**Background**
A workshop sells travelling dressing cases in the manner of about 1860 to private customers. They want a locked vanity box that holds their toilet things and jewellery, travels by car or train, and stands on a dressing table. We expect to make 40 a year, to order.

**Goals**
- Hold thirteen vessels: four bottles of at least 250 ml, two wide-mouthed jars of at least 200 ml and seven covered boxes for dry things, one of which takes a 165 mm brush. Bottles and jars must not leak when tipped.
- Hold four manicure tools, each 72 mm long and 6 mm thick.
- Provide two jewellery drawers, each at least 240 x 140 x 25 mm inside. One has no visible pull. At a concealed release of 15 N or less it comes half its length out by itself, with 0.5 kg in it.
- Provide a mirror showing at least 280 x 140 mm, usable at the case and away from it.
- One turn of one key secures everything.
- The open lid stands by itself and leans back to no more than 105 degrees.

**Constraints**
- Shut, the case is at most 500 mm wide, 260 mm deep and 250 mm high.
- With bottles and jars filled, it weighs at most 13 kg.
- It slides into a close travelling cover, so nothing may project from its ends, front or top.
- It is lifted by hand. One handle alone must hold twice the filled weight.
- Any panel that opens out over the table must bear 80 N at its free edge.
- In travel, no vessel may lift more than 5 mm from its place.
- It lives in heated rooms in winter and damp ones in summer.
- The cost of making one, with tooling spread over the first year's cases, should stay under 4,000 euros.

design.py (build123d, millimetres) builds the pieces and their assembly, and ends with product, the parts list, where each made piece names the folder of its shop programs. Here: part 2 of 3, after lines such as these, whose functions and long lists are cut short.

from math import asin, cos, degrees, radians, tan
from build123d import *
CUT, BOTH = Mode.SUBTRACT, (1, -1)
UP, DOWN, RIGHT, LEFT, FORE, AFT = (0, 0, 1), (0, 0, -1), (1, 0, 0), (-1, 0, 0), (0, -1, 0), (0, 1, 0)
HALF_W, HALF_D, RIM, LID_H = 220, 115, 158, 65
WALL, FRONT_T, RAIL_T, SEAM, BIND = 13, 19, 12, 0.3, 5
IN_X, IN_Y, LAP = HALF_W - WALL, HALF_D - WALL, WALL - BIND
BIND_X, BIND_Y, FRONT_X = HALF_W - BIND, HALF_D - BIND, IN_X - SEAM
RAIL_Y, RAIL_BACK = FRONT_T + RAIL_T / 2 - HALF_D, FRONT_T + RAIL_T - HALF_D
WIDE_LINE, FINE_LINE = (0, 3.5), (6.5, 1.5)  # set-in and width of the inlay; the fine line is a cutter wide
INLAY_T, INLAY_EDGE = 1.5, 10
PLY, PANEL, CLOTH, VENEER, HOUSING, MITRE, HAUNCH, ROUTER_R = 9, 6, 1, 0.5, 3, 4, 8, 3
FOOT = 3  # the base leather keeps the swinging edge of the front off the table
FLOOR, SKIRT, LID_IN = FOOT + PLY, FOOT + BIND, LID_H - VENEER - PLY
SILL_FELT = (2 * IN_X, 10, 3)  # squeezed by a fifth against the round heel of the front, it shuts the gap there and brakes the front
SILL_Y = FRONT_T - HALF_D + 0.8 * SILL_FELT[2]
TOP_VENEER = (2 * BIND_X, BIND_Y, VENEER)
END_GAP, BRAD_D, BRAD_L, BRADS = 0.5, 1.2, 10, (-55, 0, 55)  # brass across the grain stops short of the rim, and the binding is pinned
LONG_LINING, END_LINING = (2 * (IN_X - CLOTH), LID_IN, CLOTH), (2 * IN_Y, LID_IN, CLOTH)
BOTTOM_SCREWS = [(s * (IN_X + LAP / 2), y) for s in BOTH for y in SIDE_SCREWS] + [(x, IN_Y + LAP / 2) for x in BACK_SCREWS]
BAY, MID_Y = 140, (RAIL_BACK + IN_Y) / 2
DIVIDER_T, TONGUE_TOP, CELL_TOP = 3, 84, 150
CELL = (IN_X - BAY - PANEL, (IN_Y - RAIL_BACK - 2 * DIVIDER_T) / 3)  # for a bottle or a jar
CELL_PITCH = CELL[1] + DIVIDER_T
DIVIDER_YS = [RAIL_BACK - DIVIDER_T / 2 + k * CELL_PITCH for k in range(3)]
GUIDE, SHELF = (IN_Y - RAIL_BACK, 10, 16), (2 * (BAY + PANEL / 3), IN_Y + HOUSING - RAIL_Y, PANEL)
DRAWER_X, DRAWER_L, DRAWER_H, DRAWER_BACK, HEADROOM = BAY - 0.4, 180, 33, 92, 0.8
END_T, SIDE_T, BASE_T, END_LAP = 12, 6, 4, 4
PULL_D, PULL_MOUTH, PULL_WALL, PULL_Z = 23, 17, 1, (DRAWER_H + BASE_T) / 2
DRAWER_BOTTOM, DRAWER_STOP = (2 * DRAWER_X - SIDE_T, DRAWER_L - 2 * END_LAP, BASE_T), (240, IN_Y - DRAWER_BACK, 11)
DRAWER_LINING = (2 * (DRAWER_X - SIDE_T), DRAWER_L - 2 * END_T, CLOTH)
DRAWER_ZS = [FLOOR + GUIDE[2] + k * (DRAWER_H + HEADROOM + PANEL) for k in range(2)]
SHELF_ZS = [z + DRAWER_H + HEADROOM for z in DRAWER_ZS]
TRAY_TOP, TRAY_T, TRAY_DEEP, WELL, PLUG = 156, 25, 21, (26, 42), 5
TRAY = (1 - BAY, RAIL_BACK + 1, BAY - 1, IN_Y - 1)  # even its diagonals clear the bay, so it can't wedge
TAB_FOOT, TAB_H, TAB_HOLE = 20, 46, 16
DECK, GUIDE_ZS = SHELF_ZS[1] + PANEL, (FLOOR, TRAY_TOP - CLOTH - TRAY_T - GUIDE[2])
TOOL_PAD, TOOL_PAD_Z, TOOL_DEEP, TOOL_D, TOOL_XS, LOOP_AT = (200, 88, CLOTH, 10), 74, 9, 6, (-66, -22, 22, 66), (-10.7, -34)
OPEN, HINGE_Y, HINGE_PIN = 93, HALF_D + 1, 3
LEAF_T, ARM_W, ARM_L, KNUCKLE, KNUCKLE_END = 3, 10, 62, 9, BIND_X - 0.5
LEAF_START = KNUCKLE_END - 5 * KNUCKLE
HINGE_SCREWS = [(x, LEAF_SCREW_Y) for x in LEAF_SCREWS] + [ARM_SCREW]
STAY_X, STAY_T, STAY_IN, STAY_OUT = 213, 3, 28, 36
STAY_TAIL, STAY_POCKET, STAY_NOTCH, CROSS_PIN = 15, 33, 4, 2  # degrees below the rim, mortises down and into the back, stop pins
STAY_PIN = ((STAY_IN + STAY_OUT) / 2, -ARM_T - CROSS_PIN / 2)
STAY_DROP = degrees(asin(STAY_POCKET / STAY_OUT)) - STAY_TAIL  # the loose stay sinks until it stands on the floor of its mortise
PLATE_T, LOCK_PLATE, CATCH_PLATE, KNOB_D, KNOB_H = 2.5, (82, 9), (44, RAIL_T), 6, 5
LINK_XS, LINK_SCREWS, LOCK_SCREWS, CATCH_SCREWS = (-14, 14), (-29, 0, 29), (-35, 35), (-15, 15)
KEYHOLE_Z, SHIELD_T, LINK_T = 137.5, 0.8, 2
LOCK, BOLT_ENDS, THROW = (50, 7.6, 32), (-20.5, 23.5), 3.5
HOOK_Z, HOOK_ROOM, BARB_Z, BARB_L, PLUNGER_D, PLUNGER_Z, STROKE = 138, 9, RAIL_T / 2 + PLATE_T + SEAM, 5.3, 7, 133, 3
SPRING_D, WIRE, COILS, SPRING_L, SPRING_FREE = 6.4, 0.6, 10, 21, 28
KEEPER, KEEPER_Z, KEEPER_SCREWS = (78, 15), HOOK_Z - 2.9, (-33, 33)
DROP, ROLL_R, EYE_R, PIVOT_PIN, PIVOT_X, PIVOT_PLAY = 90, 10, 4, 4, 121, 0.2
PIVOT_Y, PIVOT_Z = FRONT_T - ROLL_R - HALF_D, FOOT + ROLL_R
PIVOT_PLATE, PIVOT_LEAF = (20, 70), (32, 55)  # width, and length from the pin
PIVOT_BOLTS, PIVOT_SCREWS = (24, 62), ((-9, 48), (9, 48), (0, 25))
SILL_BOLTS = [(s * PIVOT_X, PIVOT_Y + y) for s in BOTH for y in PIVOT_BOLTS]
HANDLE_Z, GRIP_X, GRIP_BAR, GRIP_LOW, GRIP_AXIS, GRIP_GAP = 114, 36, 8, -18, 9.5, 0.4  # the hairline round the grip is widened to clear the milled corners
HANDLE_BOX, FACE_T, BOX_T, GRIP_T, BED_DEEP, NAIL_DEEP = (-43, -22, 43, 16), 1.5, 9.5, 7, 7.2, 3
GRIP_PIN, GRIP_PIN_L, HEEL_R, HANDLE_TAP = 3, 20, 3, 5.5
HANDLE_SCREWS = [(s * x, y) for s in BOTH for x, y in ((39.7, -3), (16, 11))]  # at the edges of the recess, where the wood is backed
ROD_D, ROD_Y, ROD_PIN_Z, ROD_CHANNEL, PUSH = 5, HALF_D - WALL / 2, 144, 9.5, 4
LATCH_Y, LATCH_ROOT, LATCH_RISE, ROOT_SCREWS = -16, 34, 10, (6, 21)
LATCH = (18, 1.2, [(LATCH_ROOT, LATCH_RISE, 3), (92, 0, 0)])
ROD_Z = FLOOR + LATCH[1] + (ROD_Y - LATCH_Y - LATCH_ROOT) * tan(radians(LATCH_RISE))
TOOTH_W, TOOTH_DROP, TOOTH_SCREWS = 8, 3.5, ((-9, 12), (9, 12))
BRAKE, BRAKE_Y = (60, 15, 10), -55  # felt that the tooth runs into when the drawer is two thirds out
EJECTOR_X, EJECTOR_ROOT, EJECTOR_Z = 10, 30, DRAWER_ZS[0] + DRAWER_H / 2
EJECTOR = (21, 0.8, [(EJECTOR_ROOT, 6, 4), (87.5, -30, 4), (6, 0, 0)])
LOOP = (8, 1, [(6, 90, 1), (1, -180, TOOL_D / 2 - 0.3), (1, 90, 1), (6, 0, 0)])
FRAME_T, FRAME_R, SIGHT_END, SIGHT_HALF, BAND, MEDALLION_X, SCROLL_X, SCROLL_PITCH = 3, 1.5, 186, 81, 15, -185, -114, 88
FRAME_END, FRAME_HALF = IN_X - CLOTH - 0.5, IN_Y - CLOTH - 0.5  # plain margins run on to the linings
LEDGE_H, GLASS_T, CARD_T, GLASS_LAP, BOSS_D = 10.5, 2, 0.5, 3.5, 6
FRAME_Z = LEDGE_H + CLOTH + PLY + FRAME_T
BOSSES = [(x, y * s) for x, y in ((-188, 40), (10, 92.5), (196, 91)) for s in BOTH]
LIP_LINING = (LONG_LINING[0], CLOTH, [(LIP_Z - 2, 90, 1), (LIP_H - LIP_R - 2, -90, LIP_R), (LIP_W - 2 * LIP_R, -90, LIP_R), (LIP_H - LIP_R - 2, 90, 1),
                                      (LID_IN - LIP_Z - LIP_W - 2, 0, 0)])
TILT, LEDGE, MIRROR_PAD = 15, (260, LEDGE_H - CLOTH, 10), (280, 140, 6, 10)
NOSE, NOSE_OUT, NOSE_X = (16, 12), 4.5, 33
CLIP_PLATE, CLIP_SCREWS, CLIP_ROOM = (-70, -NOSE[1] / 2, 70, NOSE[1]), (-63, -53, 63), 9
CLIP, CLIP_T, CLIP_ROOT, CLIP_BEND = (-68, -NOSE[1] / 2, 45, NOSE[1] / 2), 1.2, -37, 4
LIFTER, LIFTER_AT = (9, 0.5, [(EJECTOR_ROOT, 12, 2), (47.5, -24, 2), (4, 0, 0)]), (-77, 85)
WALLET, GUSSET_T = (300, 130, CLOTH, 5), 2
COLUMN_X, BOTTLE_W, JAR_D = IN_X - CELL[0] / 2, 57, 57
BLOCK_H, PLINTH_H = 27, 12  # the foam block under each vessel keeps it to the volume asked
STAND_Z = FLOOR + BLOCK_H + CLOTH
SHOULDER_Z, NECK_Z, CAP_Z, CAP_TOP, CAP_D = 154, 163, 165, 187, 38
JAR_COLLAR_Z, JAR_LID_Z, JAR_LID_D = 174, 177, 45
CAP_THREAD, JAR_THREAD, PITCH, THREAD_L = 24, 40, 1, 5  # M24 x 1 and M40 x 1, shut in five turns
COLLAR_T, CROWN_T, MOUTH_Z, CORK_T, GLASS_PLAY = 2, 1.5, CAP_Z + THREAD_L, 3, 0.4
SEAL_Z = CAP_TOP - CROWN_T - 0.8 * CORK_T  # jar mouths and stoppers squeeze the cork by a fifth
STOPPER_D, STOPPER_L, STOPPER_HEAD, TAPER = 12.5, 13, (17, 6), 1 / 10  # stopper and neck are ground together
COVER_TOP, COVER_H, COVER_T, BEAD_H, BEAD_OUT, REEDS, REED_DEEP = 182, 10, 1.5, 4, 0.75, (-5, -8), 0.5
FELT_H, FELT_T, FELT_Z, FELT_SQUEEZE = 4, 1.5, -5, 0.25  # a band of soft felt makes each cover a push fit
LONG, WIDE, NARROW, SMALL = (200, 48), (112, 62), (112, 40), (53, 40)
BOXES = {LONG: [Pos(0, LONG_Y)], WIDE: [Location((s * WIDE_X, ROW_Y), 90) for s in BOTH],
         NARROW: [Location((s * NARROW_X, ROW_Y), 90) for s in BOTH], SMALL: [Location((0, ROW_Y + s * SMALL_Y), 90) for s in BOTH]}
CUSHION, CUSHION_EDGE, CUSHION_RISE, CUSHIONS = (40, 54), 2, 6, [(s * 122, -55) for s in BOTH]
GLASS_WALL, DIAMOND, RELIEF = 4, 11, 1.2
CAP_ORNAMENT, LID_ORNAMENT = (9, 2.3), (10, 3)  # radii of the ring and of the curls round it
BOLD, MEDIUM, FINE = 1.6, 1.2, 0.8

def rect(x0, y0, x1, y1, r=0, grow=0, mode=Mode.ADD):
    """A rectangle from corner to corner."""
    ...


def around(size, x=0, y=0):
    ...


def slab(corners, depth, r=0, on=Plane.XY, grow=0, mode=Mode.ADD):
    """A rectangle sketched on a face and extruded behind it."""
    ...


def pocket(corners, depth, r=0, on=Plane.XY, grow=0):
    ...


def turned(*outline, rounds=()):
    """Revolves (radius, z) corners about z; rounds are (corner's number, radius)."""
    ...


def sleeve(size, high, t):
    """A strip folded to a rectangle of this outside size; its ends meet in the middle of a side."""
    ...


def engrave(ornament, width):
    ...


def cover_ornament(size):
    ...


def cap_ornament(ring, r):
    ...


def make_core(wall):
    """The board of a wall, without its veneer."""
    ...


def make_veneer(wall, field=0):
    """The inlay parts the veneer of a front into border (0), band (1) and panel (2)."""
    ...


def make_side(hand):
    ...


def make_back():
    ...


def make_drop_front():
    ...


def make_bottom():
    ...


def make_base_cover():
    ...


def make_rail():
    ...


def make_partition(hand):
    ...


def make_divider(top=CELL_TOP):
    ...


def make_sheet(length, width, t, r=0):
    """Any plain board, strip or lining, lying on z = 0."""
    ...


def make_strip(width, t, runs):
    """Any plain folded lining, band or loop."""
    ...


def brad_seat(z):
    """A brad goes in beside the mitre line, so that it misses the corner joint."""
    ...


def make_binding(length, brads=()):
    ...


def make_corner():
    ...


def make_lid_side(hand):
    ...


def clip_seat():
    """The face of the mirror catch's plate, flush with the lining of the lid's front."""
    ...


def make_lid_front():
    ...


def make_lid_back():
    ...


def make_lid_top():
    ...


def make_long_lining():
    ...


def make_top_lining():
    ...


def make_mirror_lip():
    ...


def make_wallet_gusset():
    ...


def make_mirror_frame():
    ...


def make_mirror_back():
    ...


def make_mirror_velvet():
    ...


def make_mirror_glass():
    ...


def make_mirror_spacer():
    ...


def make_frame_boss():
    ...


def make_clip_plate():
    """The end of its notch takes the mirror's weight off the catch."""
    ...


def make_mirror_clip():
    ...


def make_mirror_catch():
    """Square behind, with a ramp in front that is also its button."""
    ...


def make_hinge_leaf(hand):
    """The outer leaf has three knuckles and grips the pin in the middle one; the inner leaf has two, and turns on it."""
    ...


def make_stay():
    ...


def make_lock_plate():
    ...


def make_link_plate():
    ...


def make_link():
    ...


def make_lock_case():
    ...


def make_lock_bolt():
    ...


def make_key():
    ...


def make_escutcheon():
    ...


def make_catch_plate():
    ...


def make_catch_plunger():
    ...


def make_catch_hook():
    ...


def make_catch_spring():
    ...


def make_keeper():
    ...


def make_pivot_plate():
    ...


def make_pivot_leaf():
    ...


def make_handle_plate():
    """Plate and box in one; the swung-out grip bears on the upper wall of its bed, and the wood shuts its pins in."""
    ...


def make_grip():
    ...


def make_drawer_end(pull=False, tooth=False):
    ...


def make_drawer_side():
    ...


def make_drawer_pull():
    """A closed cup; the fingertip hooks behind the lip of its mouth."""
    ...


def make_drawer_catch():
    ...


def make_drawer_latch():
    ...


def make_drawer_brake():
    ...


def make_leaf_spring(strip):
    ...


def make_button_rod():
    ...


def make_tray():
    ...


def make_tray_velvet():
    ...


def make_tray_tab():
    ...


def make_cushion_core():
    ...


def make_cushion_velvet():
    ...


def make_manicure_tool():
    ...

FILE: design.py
# ---- Containers

def lattice(width, height):
    """The centres of the diamonds that fill a face."""
    nx, ny = 2 * int(width / DIAMOND) - 1, 2 * int(height / DIAMOND) - 1
    return [Pos((i - nx // 2) * DIAMOND / 2, (j - ny // 2) * DIAMOND / 2) for i in range(nx) for j in range(ny) if (i + j) % 2 == 0]


def hobnail(places):
    base = Wire.make_rect(0.68 * DIAMOND, 0.68 * DIAMOND).rotate(Axis.Z, 45)
    diamond = Solid.make_loft([Pos(0, 0, -0.5) * base, Pos(0, 0, RELIEF) * base.scale(0.3)], True)
    add([place * diamond for place in places])


def walls(length, width, z):
    """The middle of each upright face, and its width."""
    return [(Rot(0, 0, 90 * k) * Pos(0, -(width, length)[k % 2] / 2, z) * Rot(90, 0, 0), (length, width)[k % 2]) for k in range(4)]


def ground_taper(low, high, mouth=0, mode=Mode.ADD):
    """The cone of stopper and neck, between two heights from the mouth."""
    add(Solid.make_cone(*[(STOPPER_D + z * TAPER) / 2 for z in (low, high)], high - low, Plane.XY.offset(mouth + low)), mode=mode)


def make_bottle():
    core, neck = BOTTLE_W - 2 * RELIEF, CAP_THREAD / 2 - COLLAR_T - GLASS_PLAY
    high, seat, mouth = SHOULDER_Z - STAND_Z, NECK_Z - STAND_Z, MOUTH_Z - STAND_Z
    with BuildPart() as bottle:
        slab(around((BOTTLE_W, BOTTLE_W)), -PLINTH_H, 2)
        slab(around((core, core)), -high)
        extrude(faces().sort_by(Axis.Z)[-1], seat - high - 1, taper=60)
        turned((0, high), (13, high), (13, seat), (neck, seat), (neck, mouth), (0, mouth))
        hobnail([wall * spot for wall, wide in walls(core, core, high - 3 * DIAMOND) for spot in lattice(wide, 6 * DIAMOND)]
                + [wall * Rot(-60, 0, 0) * Pos(k * DIAMOND / 2, (DIAMOND - 0.5) / (1 + k % 2)) for wall, _ in walls(core, core, high) for k in range(-3, 4)])
        pocket(around((core, core)), high - 6, 5, Plane.XY.offset(high), RELIEF - GLASS_WALL)
        ground_taper(high - mouth, 0, mouth, CUT)
    return bottle.part


def make_stopper():
    wide, thick = STOPPER_HEAD
    with BuildPart() as stopper:
        ground_taper(-STOPPER_L, 2)
        slab((-wide / 2, 1, wide / 2, SEAL_Z - MOUTH_Z), thick, 4, Plane.XZ.offset(thick / 2))  # flat head, to twist it out by
    return stopper.part


def make_jar():
    r, bore, neck = JAR_D / 2 - RELIEF, JAR_D / 2 - GLASS_WALL, JAR_THREAD / 2 - COLLAR_T - GLASS_PLAY
    high, seat, mouth = SHOULDER_Z + 2 - STAND_Z, JAR_COLLAR_Z - STAND_Z, SEAL_Z - STAND_Z
    with BuildPart() as jar:
        turned((0, 0), (JAR_D / 2, 0), (JAR_D / 2, PLINTH_H), (r, PLINTH_H), (r, high), (r - 7, high + 10), (r - 7, seat), (neck, seat), (neck, mouth),
               (neck - 3, mouth), (neck - 3, high + 10), (bore, high - 2), (bore, 6), (0, 6))
        for z in (seat - 5.5, seat - 2):  # raised rings round the neck
            turned((r - 8, z - 1.6), (r - 5.8, z), (r - 8, z + 1.6))
        sides = [Rot(0, 0, turn) * Pos(0, -r, high) * Rot(90, 0, 0) for turn in range(0, 360, 15)]
        hobnail([side * Pos(0, -DIAMOND * (row + 1 - k % 2 / 2)) for k, side in enumerate(sides) for row in range(4)]
                + [side * Rot(-35, 0, 0) * Pos(0, 6) for side in sides[::2]])
    return jar.part


def make_glass_box(size):
    length, width = (s - 2 * (BEAD_OUT + COVER_T + FELT_T - FELT_SQUEEZE) for s in size)
    high = COVER_TOP - COVER_T - TRAY_TOP + TRAY_DEEP
    with BuildPart() as box:
        slab(around((length, width)), -high, 1.6)
        chamfer(edges().group_by(Axis.Z)[-1], 0.6)  # leads the felt on
        hobnail([wall * spot for wall, wide in walls(length, width, high - COVER_H - 15.5) for spot in lattice(wide - 1, high - COVER_H)])
        pocket(around((length, width)), high - GLASS_WALL, 3, Plane.XY.offset(high), RELIEF - GLASS_WALL)
    return box.part


def make_cover(size):
    with BuildPart() as cover:
        slab(around(size), BEAD_H, 3)
        fillet(edges().group_by(Axis.Z)[-1], 2)
        slab(around(size), COVER_H - BEAD_H, 3 - BEAD_OUT, Plane.XY.offset(-BEAD_H), -BEAD_OUT)
        with BuildSketch(*[Plane.XY.offset(z) for z in REEDS]):
            rect(*around(size))
            rect(*around(size), 3 - BEAD_OUT - REED_DEEP, -BEAD_OUT - REED_DEEP, CUT)
        extrude(amount=1, mode=CUT)
        pocket(around(size), COVER_H, 1.6, Plane.XY.offset(-COVER_T), -BEAD_OUT - COVER_T)
        engrave(cover_ornament(size), MEDIUM)
    return cover.part

def cover_felt(size):
    return sleeve([s - 2 * (BEAD_OUT + COVER_T) for s in size], FELT_H, FELT_T)


def threaded_neck(d, seat):
    """The corners of a collar from its seat upward: relief, thread, chamfer and bore."""
    r, top = d / 2, seat + THREAD_L
    return (r - 0.7, seat), (r - 0.7, seat + 1.3), (r, seat + 1.3), (r, top - 0.6), (r - 0.6, top), (r - COLLAR_T, top), (r - COLLAR_T, 0)


def cap_bore(d, low):
    """The corners of a cap from inside its crown to its mouth."""
    return (0, -CROWN_T), (d / 2, -CROWN_T), (d / 2, low)


def cap_bead(r, z):
    """The corners of the bead under a cap's head, and of the line above it."""
    return (r, z), (r, z + 2), (r - 0.4, z + 2), (r - 0.4, z + 2.9), (r, z + 2.9)


def make_bottle_collar():
    r, seat = CAP_THREAD / 2 + 2, CAP_Z - NECK_Z
    with BuildPart() as collar:
        turned((r, 0), (r, seat), *threaded_neck(CAP_THREAD, seat), rounds=[(1, 0.8)])
    return collar.part


def make_jar_collar():
    r, seat = JAR_THREAD / 2 + 1.5, JAR_LID_Z - JAR_COLLAR_Z
    with BuildPart() as collar:
        turned((r, 0), (r, seat), *threaded_neck(JAR_THREAD, seat), rounds=[(1, 0.8)])
    return collar.part


def make_bottle_cap():
    waist, r, low = CAP_THREAD / 2 + 2.5, CAP_D / 2, CAP_Z - CAP_TOP
    with BuildPart() as cap:
        turned(*cap_bore(CAP_THREAD, low), (waist - 1, low), (waist - 1, -12), *cap_bead(waist, -12), (waist, -6.2), (r, -6.2), (r, 0), (0, 0),
               rounds=[(3, 0.4), (5, 0.7), (10, 1), (11, 2.5), (12, 3.5)])
        engrave(cap_ornament(*CAP_ORNAMENT), FINE)
    return cap.part

def make_jar_lid():
    waist, r, low = JAR_THREAD / 2 + 1.7, JAR_LID_D / 2, JAR_LID_Z - CAP_TOP
    with BuildPart() as lid:
        turned(*cap_bore(JAR_THREAD, low), *cap_bead(waist, low), (waist, -5), (r, -4), (r, 0), (0, 0), rounds=[(3, 0.8), (9, 2), (10, 3)])
        engrave(cap_ornament(*LID_ORNAMENT), FINE)
    return lid.part


def make_jar_liner():
    return make_pin(JAR_THREAD - 2, CORK_T)


def make_cap_pad():
    return make_pin(6, CORK_T)  # small, so that it holds the stopper down without jamming it


# ---- Standard parts

def make_wood_screw(d, length):
    with BuildPart() as screw:
        turned((0, -length), (0.1, -length), (d / 2, 1.2 * d - length), (d / 2, -d / 2), (d, 0), (0, 0))
        pocket(around((2 * d, 0.7)), 0.7)
    return screw.part


def make_pan_screw(length):
    with BuildPart() as screw:
        turned((0, -length), (0.3, -length), (1.45, 2.3 - length), (1.45, 0), (2.75, 0), (2.75, 1.4), (1.8, 2.4), (0, 2.4))
    return screw.part


def make_machine_screw(length):
    with BuildPart() as screw:
        turned((0, -length), (1.5, -length), (1.5, -1.86), (3.36, 0), (0, 0))
    return screw.part


def make_brad():
    with BuildPart() as brad:
        turned((0, -BRAD_L), (0.1, -BRAD_L), (BRAD_D / 2, 1.5 - BRAD_L), (BRAD_D / 2, BRAD_D / 2 - 1), (1, 0), (0, 0))
    return brad.part


def make_nut():
    with BuildPart() as nut:
        with BuildSketch():
            RegularPolygon(2.75, 6, major_radius=False)
            Circle(1.5, mode=CUT)
        extrude(amount=2.4)
    return nut.part


def make_pin(d, length):
    with BuildPart() as pin:
        turned((0, 0), (d / 2, 0), (d / 2, length), (0, length))
    return pin.part


# ---- Assembly

def across(y):
    """An upright face at y that looks forward."""
    return Plane.XZ.offset(-y).location


def flank(s, x):
    """An upright face that looks right (s = 1) or left, x out from the middle."""
    return Rot(0, 0, 90 - 90 * s) * Plane.YZ.offset(x).location


def arris(at, a, b):
    """The place of a binding whose round lies between the directions a and b."""
    return Plane(at, a, Vector(a).cross(Vector(b))).location


def corners(z):
    return [arris((sx * BIND_X, sy * BIND_Y, z), *[(0, sy, 0), DOWN][::sx * sy]) for sx in BOTH for sy in BOTH]


def uprights(z):
    return [arris((sx * BIND_X, sy * BIND_Y, z), (sx, 0, 0), (0, sy, 0)) for sx in BOTH for sy in BOTH]


def make_inlay(line, height=None):
    """A long strip, or the upright one for a front of this height."""
    return make_sheet(height - INLAY_EDGE - sum(line) - END_GAP if height else 2 * (FRONT_X - line[0]), line[1], INLAY_T)


def inlay_uprights(face, line, height):
    strip = make_inlay(line, height)
    return [face * Location((s * (FRONT_X - line[0] - line[1] / 2), (INLAY_EDGE + sum(line) - height - END_GAP) / 2, -INLAY_T), 90) * strip for s in BOTH]


def sleeves(places, strip):
    """A folded strip, upright and centred on each place."""
    piece = make_strip(*strip)
    return [place * across(piece.bounding_box().size.Z / 2) * piece for place in places]


def c(piece, first=1, last=None):
    return [f"{piece}-{k}" for k in range(first, (last or first) + 1)]


def put(copies, way=UP, travel=40):
    return {"put": c(copies) if isinstance(copies, str) else copies, "from": way, "travel": travel}


def unit(name, steps, way, travel=60):
    """What is built aside and then put in as one."""
    return {"group": name, "steps": steps}, put(["@" + name], way, travel)


def made(material, finish, *names, **more):
    return {name: {"folder": name.lower().replace(" ", "_"), "material": material, "finish": finish, **more} for name in names}


def thread(male, d, pitch, start, end):
    return [{"male": male, "d": d, "pitch": pitch, "from": start, "to": end}]


def joint(name, kind, on, at, axis, travel, **more):
    return {"name": name, "type": kind, "on": on, "moves": name, "at": at, "axis": axis, "range": [0, travel], **more}


if __name__ == "__main__":
    HINGE, TOP, ABOUT = (0, HINGE_Y, RIM), Pos(0, 0, RIM), Rot(0, 0, 180)
    LID = Pos(HINGE) * Rot(-OPEN, 0, 0) * Pos(0, -HINGE_Y) * Rot(0, 180, 0)
    IN_LID = LID * Pos(0, 0, -LID_IN) * ABOUT
    FRONT, LOCK_AT = across(-HALF_D), Pos(0, WALL / 2 - HALF_D)
    PIVOTS = [Pos(s * PIVOT_X, PIVOT_Y, PIVOT_Z) for s in BOTH]
    LEAVES = [place * ABOUT * across(-ROLL_R) for place in PIVOTS]
    UPRIGHTS = uprights((RIM - END_GAP + SKIRT) / 2)
    BEHIND_FRONT = ABOUT * across(HALF_D - FRONT_T)
    PAD = BEHIND_FRONT * Pos(0, TOOL_PAD_Z, -TOOL_DEEP)
    HANDLES = [flank(s, HALF_W) * Pos(0, HANDLE_Z) for s in BOTH]
    STAYS = [Plane((s * STAY_X, HINGE_Y, RIM), FORE, LEFT).location for s in BOTH]
    DRAWERS = [Pos(0, DRAWER_BACK - DRAWER_L / 2, z) for z in DRAWER_ZS]
    DRAWER_FRONT, DRAWER_REAR = across(-DRAWER_L / 2), ABOUT * across(-DRAWER_L / 2)
    LATCH_AT = Location((0, LATCH_Y, FLOOR), 90)
    EJECTORS = [across(IN_Y) * Location((s * EJECTOR_X, EJECTOR_Z), 90 - 90 * s) for s in BOTH]
    MIRROR = IN_LID * Pos(0, FRAME_HALF + CLOTH - IN_Y, FRAME_Z - FRAME_T)
    CLIP_AT, LIFTER_ON = LID * FRONT * clip_seat().location, IN_LID * Pos(LIFTER_AT)
    ROOF, SOLE = IN_LID * across(IN_Y), IN_LID * ABOUT * across(IN_Y)  # the inner faces of the lid's front and back
    BOTTLES, JARS = [Pos(s * COLUMN_X, MID_Y - k * CELL_PITCH) for s in BOTH for k in BOTH], [Pos(s * COLUMN_X, MID_Y) for s in BOTH]
    IN_TRAY, ON_BOX, IN_COVER = Pos(0, 0, TRAY_TOP - TRAY_DEEP), Pos(0, 0, COVER_TOP), Pos(0, 0, COVER_TOP + FELT_Z)
    long_screw, short_screw = make_wood_screw(3, 16), make_wood_screw(3, 10)
    drop_front, lid_front = make_drop_front(), make_lid_front()

    assembly = Compound(children=[
        Pos(0, 0, FLOOR) * make_bottom(),  # Bottom-1
        flank(1, HALF_W) * make_core(make_side(1)),  # Right side-1
        flank(-1, HALF_W) * make_core(make_side(-1)),  # Left side-1
        *[flank(s, HALF_W) for s in BOTH] * make_veneer(make_side(1)),  # Side veneer
        ABOUT * FRONT * make_core(make_back()),  # Back-1
        ABOUT * FRONT * make_veneer(make_back()),  # Back veneer-1
        across(RAIL_BACK - RAIL_T) * make_rail(),  # Rail-1
        flank(1, BAY + PANEL) * make_partition(1),  # Right partition-1
        flank(-1, BAY + PANEL) * make_partition(-1),  # Left partition-1
        *[Location((s * IN_X, y), 90 - 90 * s) * across(0) for s in BOTH for y in DIVIDER_YS[1:]] * make_divider(),  # Divider
        *[Location((s * IN_X, DIVIDER_YS[0]), 90 - 90 * s) * across(0) for s in BOTH] * make_divider(DECK),  # Front divider
        *[place * Pos(0, 0, FLOOR) for place in BOTTLES + JARS] * make_sheet(*CELL, BLOCK_H),  # Cell block
        *[place * Pos(0, 0, FLOOR + BLOCK_H) for place in BOTTLES + JARS] * make_sheet(*CELL, CLOTH),  # Cell pad
        *sleeves(Pos(0, 0, (CELL_TOP + STAND_Z) / 2) * (BOTTLES + JARS), sleeve(CELL, CELL_TOP - STAND_Z, CLOTH)),  # Cell lining
        *[Pos(0, RAIL_Y + SHELF[1] / 2, z) for z in SHELF_ZS] * make_sheet(*SHELF),  # Shelf
        *[Location((s * (SHELF[0] - GUIDE[1]) / 2, MID_Y, z), 90) for s in BOTH for z in GUIDE_ZS] * make_sheet(*GUIDE),  # Guide
        make_base_cover(),  # Base cover-1
        across(SILL_Y) * Pos(0, FOOT + SILL_FELT[1] / 2) * make_sheet(*SILL_FELT),  # Sill felt-1
        *[arris((0, BIND_Y, SKIRT), AFT, DOWN), *[LID * arris((0, s * BIND_Y, BIND - LID_H), (0, s, 0), DOWN) for s in BOTH]] * make_binding(2 * IN_X),  # Long binding
        *[box * arris((s * BIND_X, 0, z), (s, 0, 0), DOWN) for box, z in ((Pos(), SKIRT), (LID, BIND - LID_H)) for s in BOTH] * make_binding(2 * BIND_Y),  # End binding
        *UPRIGHTS * make_binding(RIM - END_GAP - SKIRT, BRADS),  # Upright binding
        *[place * brad_seat(z) for place in UPRIGHTS for z in BRADS] * make_brad(),  # Brad
        *[LID * place for place in uprights((BIND - LID_H) / 2)] * make_binding(LID_H - BIND),  # Lid binding
        *[*corners(SKIRT), *[LID * place for place in corners(BIND - LID_H)]] * make_corner(),  # Corner

        FRONT * make_core(drop_front),  # Drop front-1
        FRONT * make_veneer(drop_front, 0),  # Front border-1
        FRONT * make_veneer(drop_front, 1),  # Front band-1
        FRONT * make_veneer(drop_front, 2),  # Front veneer-1
        arris((0, -BIND_Y, SKIRT), FORE, DOWN) * make_binding(2 * FRONT_X),  # Front binding-1
        *[box * FRONT * Pos(0, y + INLAY_EDGE + WIDE_LINE[1] / 2, -INLAY_T) for box, y in ((Pos(), FOOT), (LID, -LID_H))] * make_inlay(WIDE_LINE),  # Wide inlay
        *[box * FRONT * Pos(0, y + INLAY_EDGE + FINE_LINE[0] + FINE_LINE[1] / 2, -INLAY_T) for box, y in ((Pos(), FOOT), (LID, -LID_H))] * make_inlay(FINE_LINE),  # Fine inlay
        *inlay_uprights(TOP * FRONT, WIDE_LINE, RIM - FOOT),  # Wide front inlay
        *inlay_uprights(TOP * FRONT, FINE_LINE, RIM - FOOT),  # Fine front inlay
        *inlay_uprights(LID * FRONT, WIDE_LINE, LID_H),  # Wide lid inlay
        *inlay_uprights(LID * FRONT, FINE_LINE, LID_H),  # Fine lid inlay
        FRONT * Pos(0, KEYHOLE_Z) * make_escutcheon(),  # Escutcheon-1
        TOP * LOCK_AT * make_lock_plate(),  # Lock plate-1
        TOP * LOCK_AT * Pos(0, 0, -PLATE_T) * make_lock_case(),  # Lock case-1
        TOP * LOCK_AT * Pos(0, 0, -PLATE_T) * make_lock_bolt(),  # Lock bolt-1
        IN_TRAY * Pos(*CUSHIONS[0], 2.3) * make_key(),  # Key-1
        BEHIND_FRONT * Pos(0, KEEPER_Z) * make_keeper(),  # Keeper-1
        PAD * make_sheet(*TOOL_PAD),  # Tool pad-1
        *[PAD * Pos(x, 0, CLOTH) * Pos(LOOP_AT) for x in TOOL_XS] * make_strip(*LOOP),  # Tool loop
        *[PAD * Pos(x, -TOOL_PAD[1] / 2, CLOTH + TOOL_D / 2) * Rot(-90, 0, 0) for x in TOOL_XS] * make_manicure_tool(),  # Manicure tool
        *LEAVES * make_pivot_leaf(),  # Pivot leaf
        *PIVOTS * make_pivot_plate(),  # Pivot plate
        *[place * flank(1, -PIVOT_LEAF[0] / 2) for place in PIVOTS] * make_pin(PIVOT_PIN, PIVOT_LEAF[0]),  # Pivot pin
        Pos(0, RAIL_Y, RIM) * make_catch_plate(),  # Catch plate-1
        Pos(0, RAIL_Y, PLUNGER_Z) * make_catch_plunger(),  # Catch plunger-1
        Pos(0, 0, HOOK_Z) * across(RAIL_Y) * make_catch_hook(),  # Catch hook-1
        Pos(0, RAIL_Y, PLUNGER_Z - SPRING_L) * make_catch_spring(),  # Catch spring-1

        *HANDLES * make_handle_plate(),  # Handle plate
        *HANDLES * make_grip(),  # Grip
        *[place * Pos(0, GRIP_AXIS, -GRIP_T / 2) * flank(s, HANDLE_BOX[2] - GRIP_PIN_L) for place in HANDLES for s in BOTH] * make_pin(GRIP_PIN, GRIP_PIN_L),  # Grip pin
        *[place * Pos(*p, -WALL) * Rot(180, 0, 0) for place in HANDLES for p in HANDLE_SCREWS] * make_machine_screw(8),  # Handle screw

        *[DRAWERS[0] * DRAWER_FRONT, DRAWERS[1] * DRAWER_REAR] * make_drawer_end(),  # Drawer end
        DRAWERS[0] * DRAWER_REAR * make_drawer_end(tooth=True),  # Lower drawer back-1
        DRAWERS[1] * DRAWER_FRONT * make_drawer_end(pull=True),  # Upper drawer front-1
        *[place * flank(s, DRAWER_X) for place in DRAWERS for s in BOTH] * make_drawer_side(),  # Drawer side
        *DRAWERS * make_sheet(*DRAWER_BOTTOM),  # Drawer bottom
        *[place * Pos(0, 0, BASE_T) for place in DRAWERS] * make_sheet(*DRAWER_LINING),  # Drawer lining
        DRAWERS[1] * DRAWER_FRONT * Pos(0, PULL_Z) * make_drawer_pull(),  # Drawer pull-1
        DRAWERS[0] * DRAWER_REAR * Pos(0, 0, PLATE_T) * make_drawer_catch(),  # Drawer catch-1
        Pos(0, (IN_Y + DRAWER_BACK) / 2, DRAWER_ZS[1]) * make_sheet(*DRAWER_STOP),  # Drawer stop-1
        LATCH_AT * make_drawer_latch(),  # Drawer latch-1
        *EJECTORS * make_leaf_spring(EJECTOR),  # Ejector spring
        Pos(0, BRAKE_Y, FLOOR) * flank(1, 0) * make_drawer_brake(),  # Drawer brake-1
        Pos(0, ROD_Y, ROD_Z) * make_button_rod(),  # Button rod-1

        *[box * Pos(IN_X, HINGE_Y) for box in (TOP, LID)] * make_hinge_leaf(1),  # Outer hinge leaf
        *[box * Pos(-IN_X, HINGE_Y) for box in (LID, TOP)] * make_hinge_leaf(-1),  # Inner hinge leaf
        *[Pos(HINGE) * flank(s, LEAF_START) for s in BOTH] * make_pin(HINGE_PIN, 5 * KNUCKLE),  # Hinge pin
        *STAYS * make_stay(),  # Stay
        *[*[place * Pos(*STAY_PIN, -3) for place in STAYS], Pos(0, 0, ROD_PIN_Z) * across(ROD_Y + 1)] * make_pin(CROSS_PIN, 6),  # Cross pin

        LID * flank(1, HALF_W) * make_core(make_lid_side(1)),  # Left lid side-1
        LID * flank(-1, HALF_W) * make_core(make_lid_side(-1)),  # Right lid side-1
        *[LID * flank(s, HALF_W) for s in BOTH] * make_veneer(make_lid_side(1)),  # Lid side veneer
        LID * FRONT * make_core(lid_front),  # Lid front-1
        LID * FRONT * make_veneer(lid_front, 0),  # Lid border-1
        LID * FRONT * make_veneer(lid_front, 1),  # Lid band-1
        LID * FRONT * make_veneer(lid_front, 2),  # Lid front veneer-1
        LID * ABOUT * FRONT * make_core(make_lid_back()),  # Lid back-1
        LID * ABOUT * FRONT * make_veneer(make_lid_back()),  # Lid back veneer-1
        IN_LID * make_lid_top(),  # Lid top-1
        *[LID * Pos(0, s * BIND_Y / 2, -LID_H) for s in BOTH] * make_sheet(*TOP_VENEER),  # Top veneer
        LID * LOCK_AT * make_link_plate(),  # Link plate-1

        *[LID * LOCK_AT * ABOUT * across(0) * Pos(x, 0) for x in LINK_XS] * make_link(),  # Link
        IN_LID * make_top_lining(),  # Top lining-1
        ROOF * Pos(0, LID_IN / 2) * make_long_lining(),  # Long lining-1
        SOLE * make_mirror_lip(),  # Mirror lip-1
        SOLE * Rot(0, 0, 90) * make_strip(*LIP_LINING),  # Lip lining-1
        *[IN_LID * flank(s, -IN_X) * Pos(0, LID_IN / 2) for s in BOTH] * make_sheet(*END_LINING),  # End lining
        *[wall * Pos(0, CLOTH + LEDGE[1] / 2, CLOTH) for wall in (ROOF, SOLE)] * make_sheet(*LEDGE),  # Mirror ledge
        IN_LID * Pos(0, 0, CLOTH) * make_wallet_gusset(),  # Wallet gusset-1
        IN_LID * Pos(0, 0, CLOTH + GUSSET_T) * make_sheet(*WALLET),  # Wallet front-1

        CLIP_AT * make_clip_plate(),  # Clip plate-1
        CLIP_AT * Pos(0, 0, -PLATE_T) * make_mirror_clip(),  # Mirror clip-1
        CLIP_AT * Pos(NOSE_X, 0) * make_mirror_catch(),  # Mirror catch-1
        LIFTER_ON * make_leaf_spring(LIFTER),  # Mirror spring-1
        MIRROR * Pos(0, 0, FRAME_T) * make_mirror_frame(),  # Mirror frame-1
        *[MIRROR, MIRROR * Pos(0, 0, -CARD_T - GLASS_T)] * make_mirror_spacer(),  # Mirror spacer
        MIRROR * Pos(0, 0, -CARD_T) * make_mirror_glass(),  # Mirror glass-1
        MIRROR * make_mirror_back(),  # Mirror back-1
        MIRROR * Pos(0, 0, -PLY - MIRROR_PAD[2]) * make_sheet(*MIRROR_PAD),  # Mirror pad-1
        MIRROR * make_mirror_velvet(),  # Mirror velvet-1
        *[MIRROR * Pos(p) for p in BOSSES] * make_frame_boss(),  # Frame boss
        *[MIRROR * Pos(*p, -PLY) * Rot(180, 0, 0) for p in BOSSES] * make_machine_screw(8),  # Mirror screw

        Pos(0, 0, TRAY_TOP - CLOTH) * make_tray(),  # Tray-1
        Pos(0, 0, TRAY_TOP - CLOTH) * make_tray_velvet(),  # Tray velvet-1
        *[Location((s * (TRAY[2] - TAB_FOOT), MID_Y, GUIDE_ZS[1] + GUIDE[2]), 90 - 90 * s) for s in BOTH] * make_tray_tab(),  # Tray tab
        *[Pos(*p, TRAY_TOP) for p in CUSHIONS] * make_cushion_core(),  # Cushion core
        *[Pos(*p, TRAY_TOP) for p in CUSHIONS] * make_cushion_velvet(),  # Cushion velvet
        *[IN_TRAY * place for place in BOXES[LONG]] * make_glass_box(LONG),  # Long box
        *[IN_TRAY * place for place in BOXES[WIDE]] * make_glass_box(WIDE),  # Wide box
        *[IN_TRAY * place for place in BOXES[NARROW]] * make_glass_box(NARROW),  # Narrow box
        *[IN_TRAY * place for place in BOXES[SMALL]] * make_glass_box(SMALL),  # Small box
        *[ON_BOX * place for place in BOXES[LONG]] * make_cover(LONG),  # Long cover
        *[ON_BOX * place for place in BOXES[WIDE]] * make_cover(WIDE),  # Wide cover
        *[ON_BOX * place for place in BOXES[NARROW]] * make_cover(NARROW),  # Narrow cover
        *[ON_BOX * place for place in BOXES[SMALL]] * make_cover(SMALL),  # Small cover
        *sleeves(IN_COVER * BOXES[LONG], cover_felt(LONG)),  # Long felt
        *sleeves(IN_COVER * BOXES[WIDE], cover_felt(WIDE)),  # Wide felt
        *sleeves(IN_COVER * BOXES[NARROW], cover_felt(NARROW)),  # Narrow felt
        *sleeves(IN_COVER * BOXES[SMALL], cover_felt(SMALL)),  # Small felt
        *[place * Pos(0, 0, STAND_Z) for place in BOTTLES] * make_bottle(),  # Bottle
        *[place * Pos(0, 0, NECK_Z) for place in BOTTLES] * make_bottle_collar(),  # Bottle collar
        *[place * Pos(0, 0, MOUTH_Z) for place in BOTTLES] * make_stopper(),  # Stopper
        *[place * Pos(0, 0, CAP_TOP - CROWN_T - CORK_T) for place in BOTTLES] * make_cap_pad(),  # Cap pad
        *[place * Pos(0, 0, CAP_TOP) for place in BOTTLES] * make_bottle_cap(),  # Bottle cap
        *[place * Pos(0, 0, STAND_Z) for place in JARS] * make_jar(),  # Jar
        *[place * Pos(0, 0, JAR_COLLAR_Z) for place in JARS] * make_jar_collar(),  # Jar collar
        *[place * Pos(0, 0, CAP_TOP - CROWN_T - CORK_T) for place in JARS] * make_jar_liner(),  # Jar liner
        *[place * Pos(0, 0, CAP_TOP) for place in JARS] * make_jar_lid(),  # Jar lid

        *[box * Pos(s * x, y) for box in (TOP, LID) for s in BOTH for x, y in HINGE_SCREWS] * long_screw,  # Long screw
        *[TOP * LOCK_AT * Pos(x, 0) for x in LOCK_SCREWS] * long_screw,  # Long screw
        *[place * Pos(p) for place in LEAVES for p in PIVOT_SCREWS] * long_screw,  # Long screw
        *[LID * LOCK_AT * Pos(x, 0) for x in LINK_SCREWS] * long_screw,  # Long screw
        *[Pos(x, RAIL_Y, RIM) for x in CATCH_SCREWS] * long_screw,  # Long screw
        *[CLIP_AT * Pos(x, 0) for x in CLIP_SCREWS] * short_screw,  # Short screw
        *[BEHIND_FRONT * Pos(x, KEEPER_Z) for x in KEEPER_SCREWS] * short_screw,  # Short screw
        *[DRAWERS[0] * DRAWER_REAR * Pos(*p, PLATE_T) for p in TOOTH_SCREWS] * short_screw,  # Short screw
        *[LATCH_AT * Pos(x, 0, -PLY) * Rot(180, 0, 0) for x in ROOT_SCREWS] * make_machine_screw(14),  # Latch screw
        *[LATCH_AT * Pos(x, 0, LATCH[1]) for x in ROOT_SCREWS] * make_nut(),  # Latch nut
        *[Pos(*p, FOOT) * Rot(180, 0, 0) for p in SILL_BOLTS] * make_machine_screw(14),  # Pivot screw
        *[place * Pos(x, 0, EJECTOR[1]) for place in EJECTORS for x in ROOT_SCREWS] * make_pan_screw(9.5),  # Spring screw
        *[LIFTER_ON * Pos(x, 0, LIFTER[1]) for x in ROOT_SCREWS] * make_pan_screw(6.5),  # Clip screw
        *[Pos(*p, FOOT) * Rot(180, 0, 0) for p in BOTTOM_SCREWS] * make_wood_screw(2.5, 20),  # Bottom screw
    ])

    LID_OUT, LID_UP, MIRROR_FOOT = Plane(IN_LID).z_dir, Plane(IN_LID).y_dir, (MIRROR * Pos(0, -FRAME_HALF, FRAME_T)).position
    VELVET = "#171c66 fabric"
    boxes = [(f"{kind} box-{k}", f"{kind} cover-{k}", place.position) for kind, places in zip(("Long", "Wide", "Narrow", "Small"), BOXES.values())
             for k, place in enumerate(places, 1)]
    vessels = [(f"{kind}-{k}", f"{kind} collar-{k}", f"{kind} {top}-{k}", place.position) for kind, top, places in (("Bottle", "cap", BOTTLES), ("Jar", "lid", JARS))
               for k, place in enumerate(places, 1)]
    hinges = [("Outer hinge leaf-1", "Inner hinge leaf-1"), ("Inner hinge leaf-2", "Outer hinge leaf-2")]  # lower leaf, upper leaf
    front_inlay, lid_inlay = [c("Wide inlay", k) + c("Fine inlay", k) + c(f"Wide {on} inlay", 1, 2) + c(f"Fine {on} inlay", 1, 2) for k, on in ((1, "front"), (2, "lid"))]
    lid_walls, lid_linings = ["Left lid side-1", "Right lid side-1", "Lid front-1", "Lid back-1"], [*c("End lining", 1, 2), "Long lining-1", "Lip lining-1"]
    front_veneers, lid_veneers = ["Front border-1", "Front band-1", "Front veneer-1"], ["Lid border-1", "Lid band-1", "Lid front veneer-1"]
    drawer_ends = [["Drawer end-1", "Lower drawer back-1"], ["Upper drawer front-1", "Drawer end-2"]]
    dividers = [c("Front divider", k) + c("Divider", 2 * k - 1, 2 * k) for k in (1, 2)]
    glued = {  # elastic glue under brass and glass, cement under the collars
        "Bottom-1": ["Right side-1", "Left side-1", "Back-1", "Right partition-1", "Left partition-1", "Base cover-1", "Sill felt-1", "Drawer brake-1", *c("Cell block", 1, 6)],
        "Right side-1": ["Side veneer-1", "Back-1", "Rail-1", "End binding-1", *dividers[0], *c("Upright binding", 1, 2), "Corner-2"],
        "Left side-1": ["Side veneer-2", "Back-1", "Rail-1", "End binding-2", *dividers[1], *c("Upright binding", 3, 4), "Corner-4"],
        "Back-1": ["Back veneer-1", "Long binding-1", "Corner-1", "Corner-3", "Right partition-1", "Left partition-1", *c("Shelf", 1, 2), "Drawer stop-1"],
        "Right partition-1": c("Shelf", 1, 2) + c("Guide", 1, 2) + dividers[0] + c("Cell lining", 1, 2) + c("Cell lining", 5),
        "Left partition-1": c("Shelf", 1, 2) + c("Guide", 3, 4) + dividers[1] + c("Cell lining", 3, 4) + c("Cell lining", 6),
        "Drop front-1": ["Front binding-1", "Escutcheon-1", "Tool pad-1", *front_veneers, *front_inlay],
        "Tray-1": ["Tray velvet-1", *c("Tray tab", 1, 2)],
        "Lid top-1": [*c("Top veneer", 1, 2), "Top lining-1", *lid_walls, *c("Long binding", 2, 3), *c("End binding", 3, 4), *c("Corner", 5, 8)],
        "Left lid side-1": [*lid_walls[2:], *c("Lid binding", 1, 2), "End lining-1", "Lid side veneer-1"],
        "Right lid side-1": [*lid_walls[2:], *c("Lid binding", 3, 4), "End lining-2", "Lid side veneer-2"],
        "Lid front-1": ["Long lining-1", *lid_veneers, *lid_inlay], "Lid back-1": ["Lid back veneer-1", "Mirror lip-1", "Lip lining-1"],
        "Top lining-1": ["Wallet gusset-1", *c("Mirror ledge", 1, 2)], "Upper drawer front-1": ["Drawer pull-1"],
        "Mirror back-1": ["Mirror pad-1", "Mirror velvet-1", "Mirror spacer-2"], "Mirror glass-1": c("Mirror spacer", 1, 2),
        **{cover: [cover.replace("cover", "felt")] for _, cover, _ in boxes},
        **{f"Drawer bottom-{k}": [*ends, *c("Drawer side", 2 * k - 1, 2 * k), f"Drawer lining-{k}"] for k, ends in enumerate(drawer_ends, 1)},
        **{f"Drawer side-{k + 1}": drawer_ends[k // 2] for k in range(4)},
        **{f"Cushion core-{k}": c("Cushion velvet", k) for k in (1, 2)},
        **{f"Cell block-{k}": c("Cell pad", k) for k in range(1, 7)},
        **{f"Jar lid-{k}": c("Jar liner", k) for k in (1, 2)}, **{f"Bottle cap-{k}": c("Cap pad", k) for k in range(1, 5)},
        **{glass: [collar] for glass, collar, _, _ in vessels}}

    def side_steps(k, hand, out, inward):
        handle = [put(c("Handle plate", k)), put(c("Grip", k), out), put(c("Grip pin", 2 * k - 1), (0, out[0], 0)), put(c("Grip pin", 2 * k), (0, inward[0], 0))]
        return unit(f"{hand} side", [put(f"{hand} side"), put(c("Side veneer", k), out), *unit(f"{hand} handle", handle, out),
                                     put(c("Handle screw", 4 * k - 3, 4 * k), inward)], out)

    def drawer_steps(k, *fittings):
        front, rear = drawer_ends[k - 1]
        return unit(f"drawer {k}", [put(c("Drawer bottom", k)), put(c("Drawer side", 2 * k - 1, 2 * k)), put([front], FORE), put([rear], AFT),
                                    put(c("Drawer lining", k)), *fittings], FORE, 220)

    def hinge_steps(k, out):
        lower, upper = hinges[k - 1]
        return unit(f"hinge {k}", [put([lower]), put([upper]), put(c("Hinge pin", k), out, 60),
                                   {**put(c("Stay", k), AFT), "turn": {"at": HINGE, "axis": LEFT, "angle": 125}}, put(c("Cross pin", k), out)], UP)

    product = {
        "name": "Brass-bound dressing case",
        "yearly": 40,
        "pieces": {
            **made("mahogany", "rosewood", "Right side", "Left side", "Back", "Drop front", "Left lid side", "Right lid side", "Lid front", "Lid back"),
            **made("rosewood", "rosewood", "Side veneer", "Back veneer", "Front border", "Front band", "Front veneer", "Lid side veneer", "Lid back veneer", "Lid border",
                   "Lid band", "Lid front veneer", "Top veneer", "Rail", "Drawer end", "Lower drawer back", "Upper drawer front"),
            **made("mahogany", "mahogany", "Drawer side", "Guide", "Drawer stop", "Mirror lip"),
            **made("plywood", "mahogany", "Bottom"),  # mahogany-faced
            **made("poplar plywood", "mahogany", "Lid top", "Shelf", "Drawer bottom", "Mirror back"),  # mahogany-faced
            **made("poplar plywood", "#171c66 paint", "Right partition", "Left partition", "Divider", "Front divider", "Tray"),
            **made("pine", "pine", "Cushion core"),
            **made("fabric", VELVET, "Top lining", "Long lining", "Lip lining", "End lining", "Mirror velvet", "Tray velvet", "Cell lining", "Cell pad", "Cushion velvet",
                   "Drawer lining", "Tool pad"),
            **made("felt", "#171c66 felt", "Mirror ledge", "Sill felt", "Drawer brake", "Long felt", "Wide felt", "Narrow felt", "Small felt"),
            **made("foam", "grey foam", "Mirror pad", "Cell block"),
            **made("leather", "#141838 leather", "Base cover", "Wallet gusset", "Wallet front", "Tool loop", "Tray tab"),
            **made("card", "black card", "Mirror spacer"),
            **made("cork", "cork", "Jar liner", "Cap pad"),
            **made("brass C360", "brass", "Long binding", "Front binding", "End binding", "Upright binding", "Lid binding"),
            **made("brass C260", "brass", "Wide inlay", "Fine inlay", "Wide front inlay", "Fine front inlay", "Wide lid inlay", "Fine lid inlay", "Escutcheon",
                   "Keeper", "Drawer catch", "Clip plate"),
            **made("brass C360", "brass", "Corner", "Handle plate", "Grip", "Button rod", "Drawer pull", "Pivot leaf", "Pivot plate", "Mirror catch"),
            **made("brass C260", "gold", "Stay", "Lock plate", "Link plate", "Link", "Catch plate"),
            **made("brass C360", "gold", "Outer hinge leaf", "Inner hinge leaf"),
            **made("aluminium 6061", "gold", "Mirror frame", "Frame boss", "Long cover", "Wide cover", "Narrow cover", "Small cover"),
            **{name: made("brass C360", "gold", name, threads=thread("collar" in name, d, PITCH, (0, 0, z), (0, 0, z + THREAD_L)))[name]
               for name, d, z in (("Bottle collar", CAP_THREAD, CAP_Z - NECK_Z), ("Bottle cap", CAP_THREAD, CAP_Z - CAP_TOP),
                                  ("Jar collar", JAR_THREAD, JAR_LID_Z - JAR_COLLAR_Z), ("Jar lid", JAR_THREAD, JAR_LID_Z - CAP_TOP))},
            **made("brass C360", "brass", "Catch hook", threads=thread(True, 3, 0.5, (0, 0, -3), (0, 0, 4))),
            **made("brass C360", "gold", "Catch plunger", threads=thread(False, 3, 0.5, *[(0, s * PLUNGER_D / 2, HOOK_Z - PLUNGER_Z) for s in BOTH])),
            **made("phosphor bronze", "bronze", "Drawer latch", "Mirror clip"),
            **made("stainless spring steel 301", "steel", "Mirror spring", flexible=True),
            **made("spring steel", "blackened steel", "Ejector spring", flexible=True),
            **made("spring steel", "steel", "Catch spring"),
            **{name: {"bought": "mortise box lock 50 mm with key", "material": "brass", "finish": "brass"} for name in ("Lock case", "Lock bolt")},
            "Key": {"bought": "pipe key for the box lock", "material": "steel", "finish": "steel"},
            "Manicure tool": {"bought": "manicure stiletto 72 mm", "material": "steel", "finish": "white plastic", "grams": 5},
            "Mirror glass": {"bought": "silvered glass 2 mm, cut to shape", "material": "glass", "finish": "chrome"},  # silvered behind
            **{name: {"bought": f"cut-glass {name.lower()}", "material": "glass", "finish": "clear"}
               for name in ("Bottle", "Stopper", "Jar", "Long box", "Wide box", "Narrow box", "Small box")},
            "Long screw": {"bought": "WOOD 3x16", "finish": "gold"}, "Short screw": {"bought": "WOOD 3x10", "finish": "brass"},
            "Bottom screw": {"bought": "WOOD 2.5x20"}, "Spring screw": {"bought": "TAPPING 2.9x9.5"}, "Clip screw": {"bought": "TAPPING 2.9x6.5"},
            "Handle screw": {"bought": "ISO10642 M3x8"}, "Mirror screw": {"bought": "ISO10642 M3x8"},
            "Latch screw": {"bought": "ISO10642 M3x14"}, "Latch nut": {"bought": "ISO4032 M3"}, "Pivot screw": {"bought": "ISO10642 M3x14"},
            "Hinge pin": {"bought": "ISO2338 3x45"}, "Pivot pin": {"bought": "ISO2338 4x32"}, "Grip pin": {"bought": "ISO2338 3x20"},
            "Cross pin": {"bought": "ISO2338 2x6"}, "Brad": {"bought": "brass nail 1.2 x 10", "material": "brass", "finish": "brass"}},
        "bodies": {
            "case": ["Bottom-1"],
            "lid": [*lid_walls, *lid_veneers, *c("Lid side veneer", 1, 2), "Lid back veneer-1", *lid_linings, *lid_inlay, "Lid top-1", *c("Top veneer", 1, 2), "Top lining-1",
                    "Link plate-1", "Wallet gusset-1", "Wallet front-1", "Mirror lip-1", "Clip plate-1", "Mirror clip-1", "Mirror catch-1", "Mirror spring-1", "Hinge pin-2",
                    *c("Link", 1, 2), *c("Mirror ledge", 1, 2), *c("Long binding", 2, 3), *c("End binding", 3, 4), *c("Lid binding", 1, 4), *c("Corner", 5, 8),
                    *c("Long screw", 9, 16), *c("Long screw", 25, 27), *c("Short screw", 1, 3), *c("Clip screw", 1, 2), *[upper for _, upper in hinges]],
            "mirror": ["Mirror frame-1", *c("Mirror spacer", 1, 2), "Mirror glass-1", "Mirror back-1", "Mirror pad-1", "Mirror velvet-1", *c("Frame boss", 1, 6), *c("Mirror screw", 1, 6)],
            "front": ["Drop front-1", *glued["Drop front-1"], "Lock plate-1", "Lock case-1", "Keeper-1", *c("Pivot leaf", 1, 2), *c("Pivot pin", 1, 2),
                      *c("Tool loop", 1, 4), *c("Manicure tool", 1, 4), *c("Long screw", 17, 24), *c("Short screw", 4, 5)],
            "bolt": ["Lock bolt-1"], "catch": ["Catch plunger-1", "Catch hook-1"], "button": ["Button rod-1", "Cross pin-3"], "tray": ["Tray-1", *glued["Tray-1"], "Key-1"],
            "lower drawer": ["Drawer bottom-1", *glued["Drawer bottom-1"], "Drawer catch-1", *c("Short screw", 6, 7)],
            "upper drawer": ["Drawer bottom-2", *glued["Drawer bottom-2"], "Drawer pull-1"],
            **{f"stay {k}": c("Stay", k) + c("Cross pin", k) for k in (1, 2)},
            **{f"grip {k}": c("Grip", k) for k in (1, 2)},
            **{f"cushion {k}": c("Cushion core", k) + c("Cushion velvet", k) for k in (1, 2)},
            **{copy.lower(): [copy, *glued.get(copy, [])] for box, cover, _ in boxes for copy in (box, cover)},
            **{copy.lower(): [copy, *glued.get(copy, [])] for glass, _, top, _ in vessels for copy in (glass, top)},
            **{f"bottle-{k}": c("Bottle", k) + c("Bottle collar", k) + c("Stopper", k) for k in range(1, 5)}},
        "joins": [
            *[[copy, base, "glue"] for base, copies in glued.items() for copy in copies],
            *[[copy, "Link plate-1", "solder"] for copy in c("Link", 1, 2)],
            *[[copy, "Mirror frame-1", "glue"] for copy in c("Frame boss", 1, 6)],  # epoxy
            ["Catch hook-1", "Catch plunger-1", "glue"], *[[f"Latch nut-{k}", f"Latch screw-{k}", "glue"] for k in (1, 2)],  # thread lock
            *[[f"Handle screw-{k}", f"Handle plate-{(k + 3) // 4}", "glue"] for k in range(1, 9)],  # thread lock
            *[[f"Pivot pin-{k}", f"Pivot leaf-{k}", "press"] for k in (1, 2)],
            *[[f"Hinge pin-{k}", f"Outer hinge leaf-{k}", "press"] for k in (1, 2)],
            *[[pin, seat, "press"] for pin, seat in zip(c("Cross pin", 1, 3), ("Stay-1", "Stay-2", "Button rod-1"))],
            *[[copy, "Tool pad-1", "sew"] for copy in c("Tool loop", 1, 4)],
            *[[f"Manicure tool-{k}", f"Tool loop-{k}", "clamp"] for k in range(1, 5)],  # the tools pull out of tight leather loops
            *[[f"Stopper-{k}", f"Bottle-{k}", "rests"] for k in range(1, 5)],  # seated in a ground taper and drawn once the cap is off
            ["Wallet front-1", "Wallet gusset-1", "sew"], ["Mirror catch-1", "Mirror clip-1", "solder"],
            ["Key-1", "Tray velvet-1", "rests"]],

        "joints": [
            joint("lid", "hinge", "case", HINGE, RIGHT, OPEN, holds_by=["Lock bolt-1", "Link-1"]),  # open, it leans past centre on its stays; shut, the lock's bolt holds its links
            *[joint(f"stay {k}", "hinge", "case", HINGE, RIGHT, STAY_DROP) for k in (1, 2)],  # no pin: loose but captive in the leaves' slots
            joint("mirror", "hinge", "lid", MIRROR_FOOT, RIGHT, TILT, after={"clip": CLIP_BEND}, holds_by=["Mirror catch-1", "Mirror frame-1"]),
            joint("catch", "slide", "case", (0, RAIL_Y, RIM), DOWN, STROKE),
            joint("front", "hinge", "case", (0, PIVOT_Y, PIVOT_Z), RIGHT, DROP, after={"catch": STROKE}, holds_by=["Catch hook-1", "Keeper-1"]),
            joint("bolt", "slide", "front", (TOP * LOCK_AT).position, LEFT, THROW),
            joint("button", "slide", "case", (0, ROD_Y, RIM), DOWN, PUSH, holds_by=["latch", "Button rod-1"]),
            joint("lower drawer", "slide", "case", DRAWERS[0].position, FORE, DRAWER_L, comes_out=True, after={"front": DROP, "button": PUSH},
                  holds_by=["latch", "Drawer catch-1"]),
            joint("upper drawer", "slide", "case", DRAWERS[1].position, FORE, DRAWER_L, comes_out=True, after={"front": DROP}),
            *[joint(f"grip {k}", "hinge", "case", (place * Pos(0, GRIP_AXIS, -GRIP_T / 2)).position, -Plane(place).x_dir, 90, holds_by="hand")
              for k, place in enumerate(HANDLES, 1)],
            joint("tray", "slide", "case", IN_TRAY.position, UP, 270, loose=True),
            *[joint(f"cushion {k}", "slide", "tray", (*p, TRAY_TOP), UP, 40, loose=True) for k, p in enumerate(CUSHIONS, 1)],
            *[joint(box.lower(), "slide", "tray", at + IN_TRAY.position, UP, 60, loose=True) for box, _, at in boxes],
            *[joint(cover.lower(), "slide", box.lower(), at + ON_BOX.position, UP, 40, loose=True, holds_by=[*glued[cover], box]) for box, cover, at in boxes],
            *[joint(glass.lower(), "slide", "case", at + (0, 0, STAND_Z), UP, 390, loose=True) for glass, _, _, at in vessels],
            *[joint(top.lower(), "screw", glass.lower(), at + (0, 0, CAP_TOP), UP, 360 * THREAD_L / PITCH, pitch=PITCH, comes_out=True) for glass, _, top, at in vessels]],
        "stops": [
            {"joint": "lid", "at": 0, "between": [hinges[0][1], "Stay-1"]}, {"joint": "lid", "at": OPEN, "between": ["Lid front-1", "Drop front-1"]},
            {"joint": "front", "at": 0, "between": ["Drop front-1", "Rail-1"]}, {"joint": "front", "at": DROP, "between": ["Pivot leaf-1", "Pivot plate-1"]},
            {"joint": "mirror", "at": 0, "between": ["Mirror velvet-1", "Mirror ledge-1"]}, {"joint": "mirror", "at": TILT, "between": ["Mirror frame-1", "Lip lining-1"]},
            {"joint": "catch", "at": 0, "between": ["Catch plunger-1", "Catch plate-1"]}, {"joint": "catch", "at": STROKE, "between": ["Catch hook-1", "Rail-1"]},
            *[{"joint": "button", "at": at, "between": ["Cross pin-3", "Back-1"]} for at in (0, PUSH)],
            {"joint": "upper drawer", "at": 0, "between": ["Drawer end-2", "Drawer stop-1"]},
            *[{"joint": f"grip {k}", "at": 90, "between": [f"Grip-{k}", f"Handle plate-{k}"]} for k in (1, 2)]],
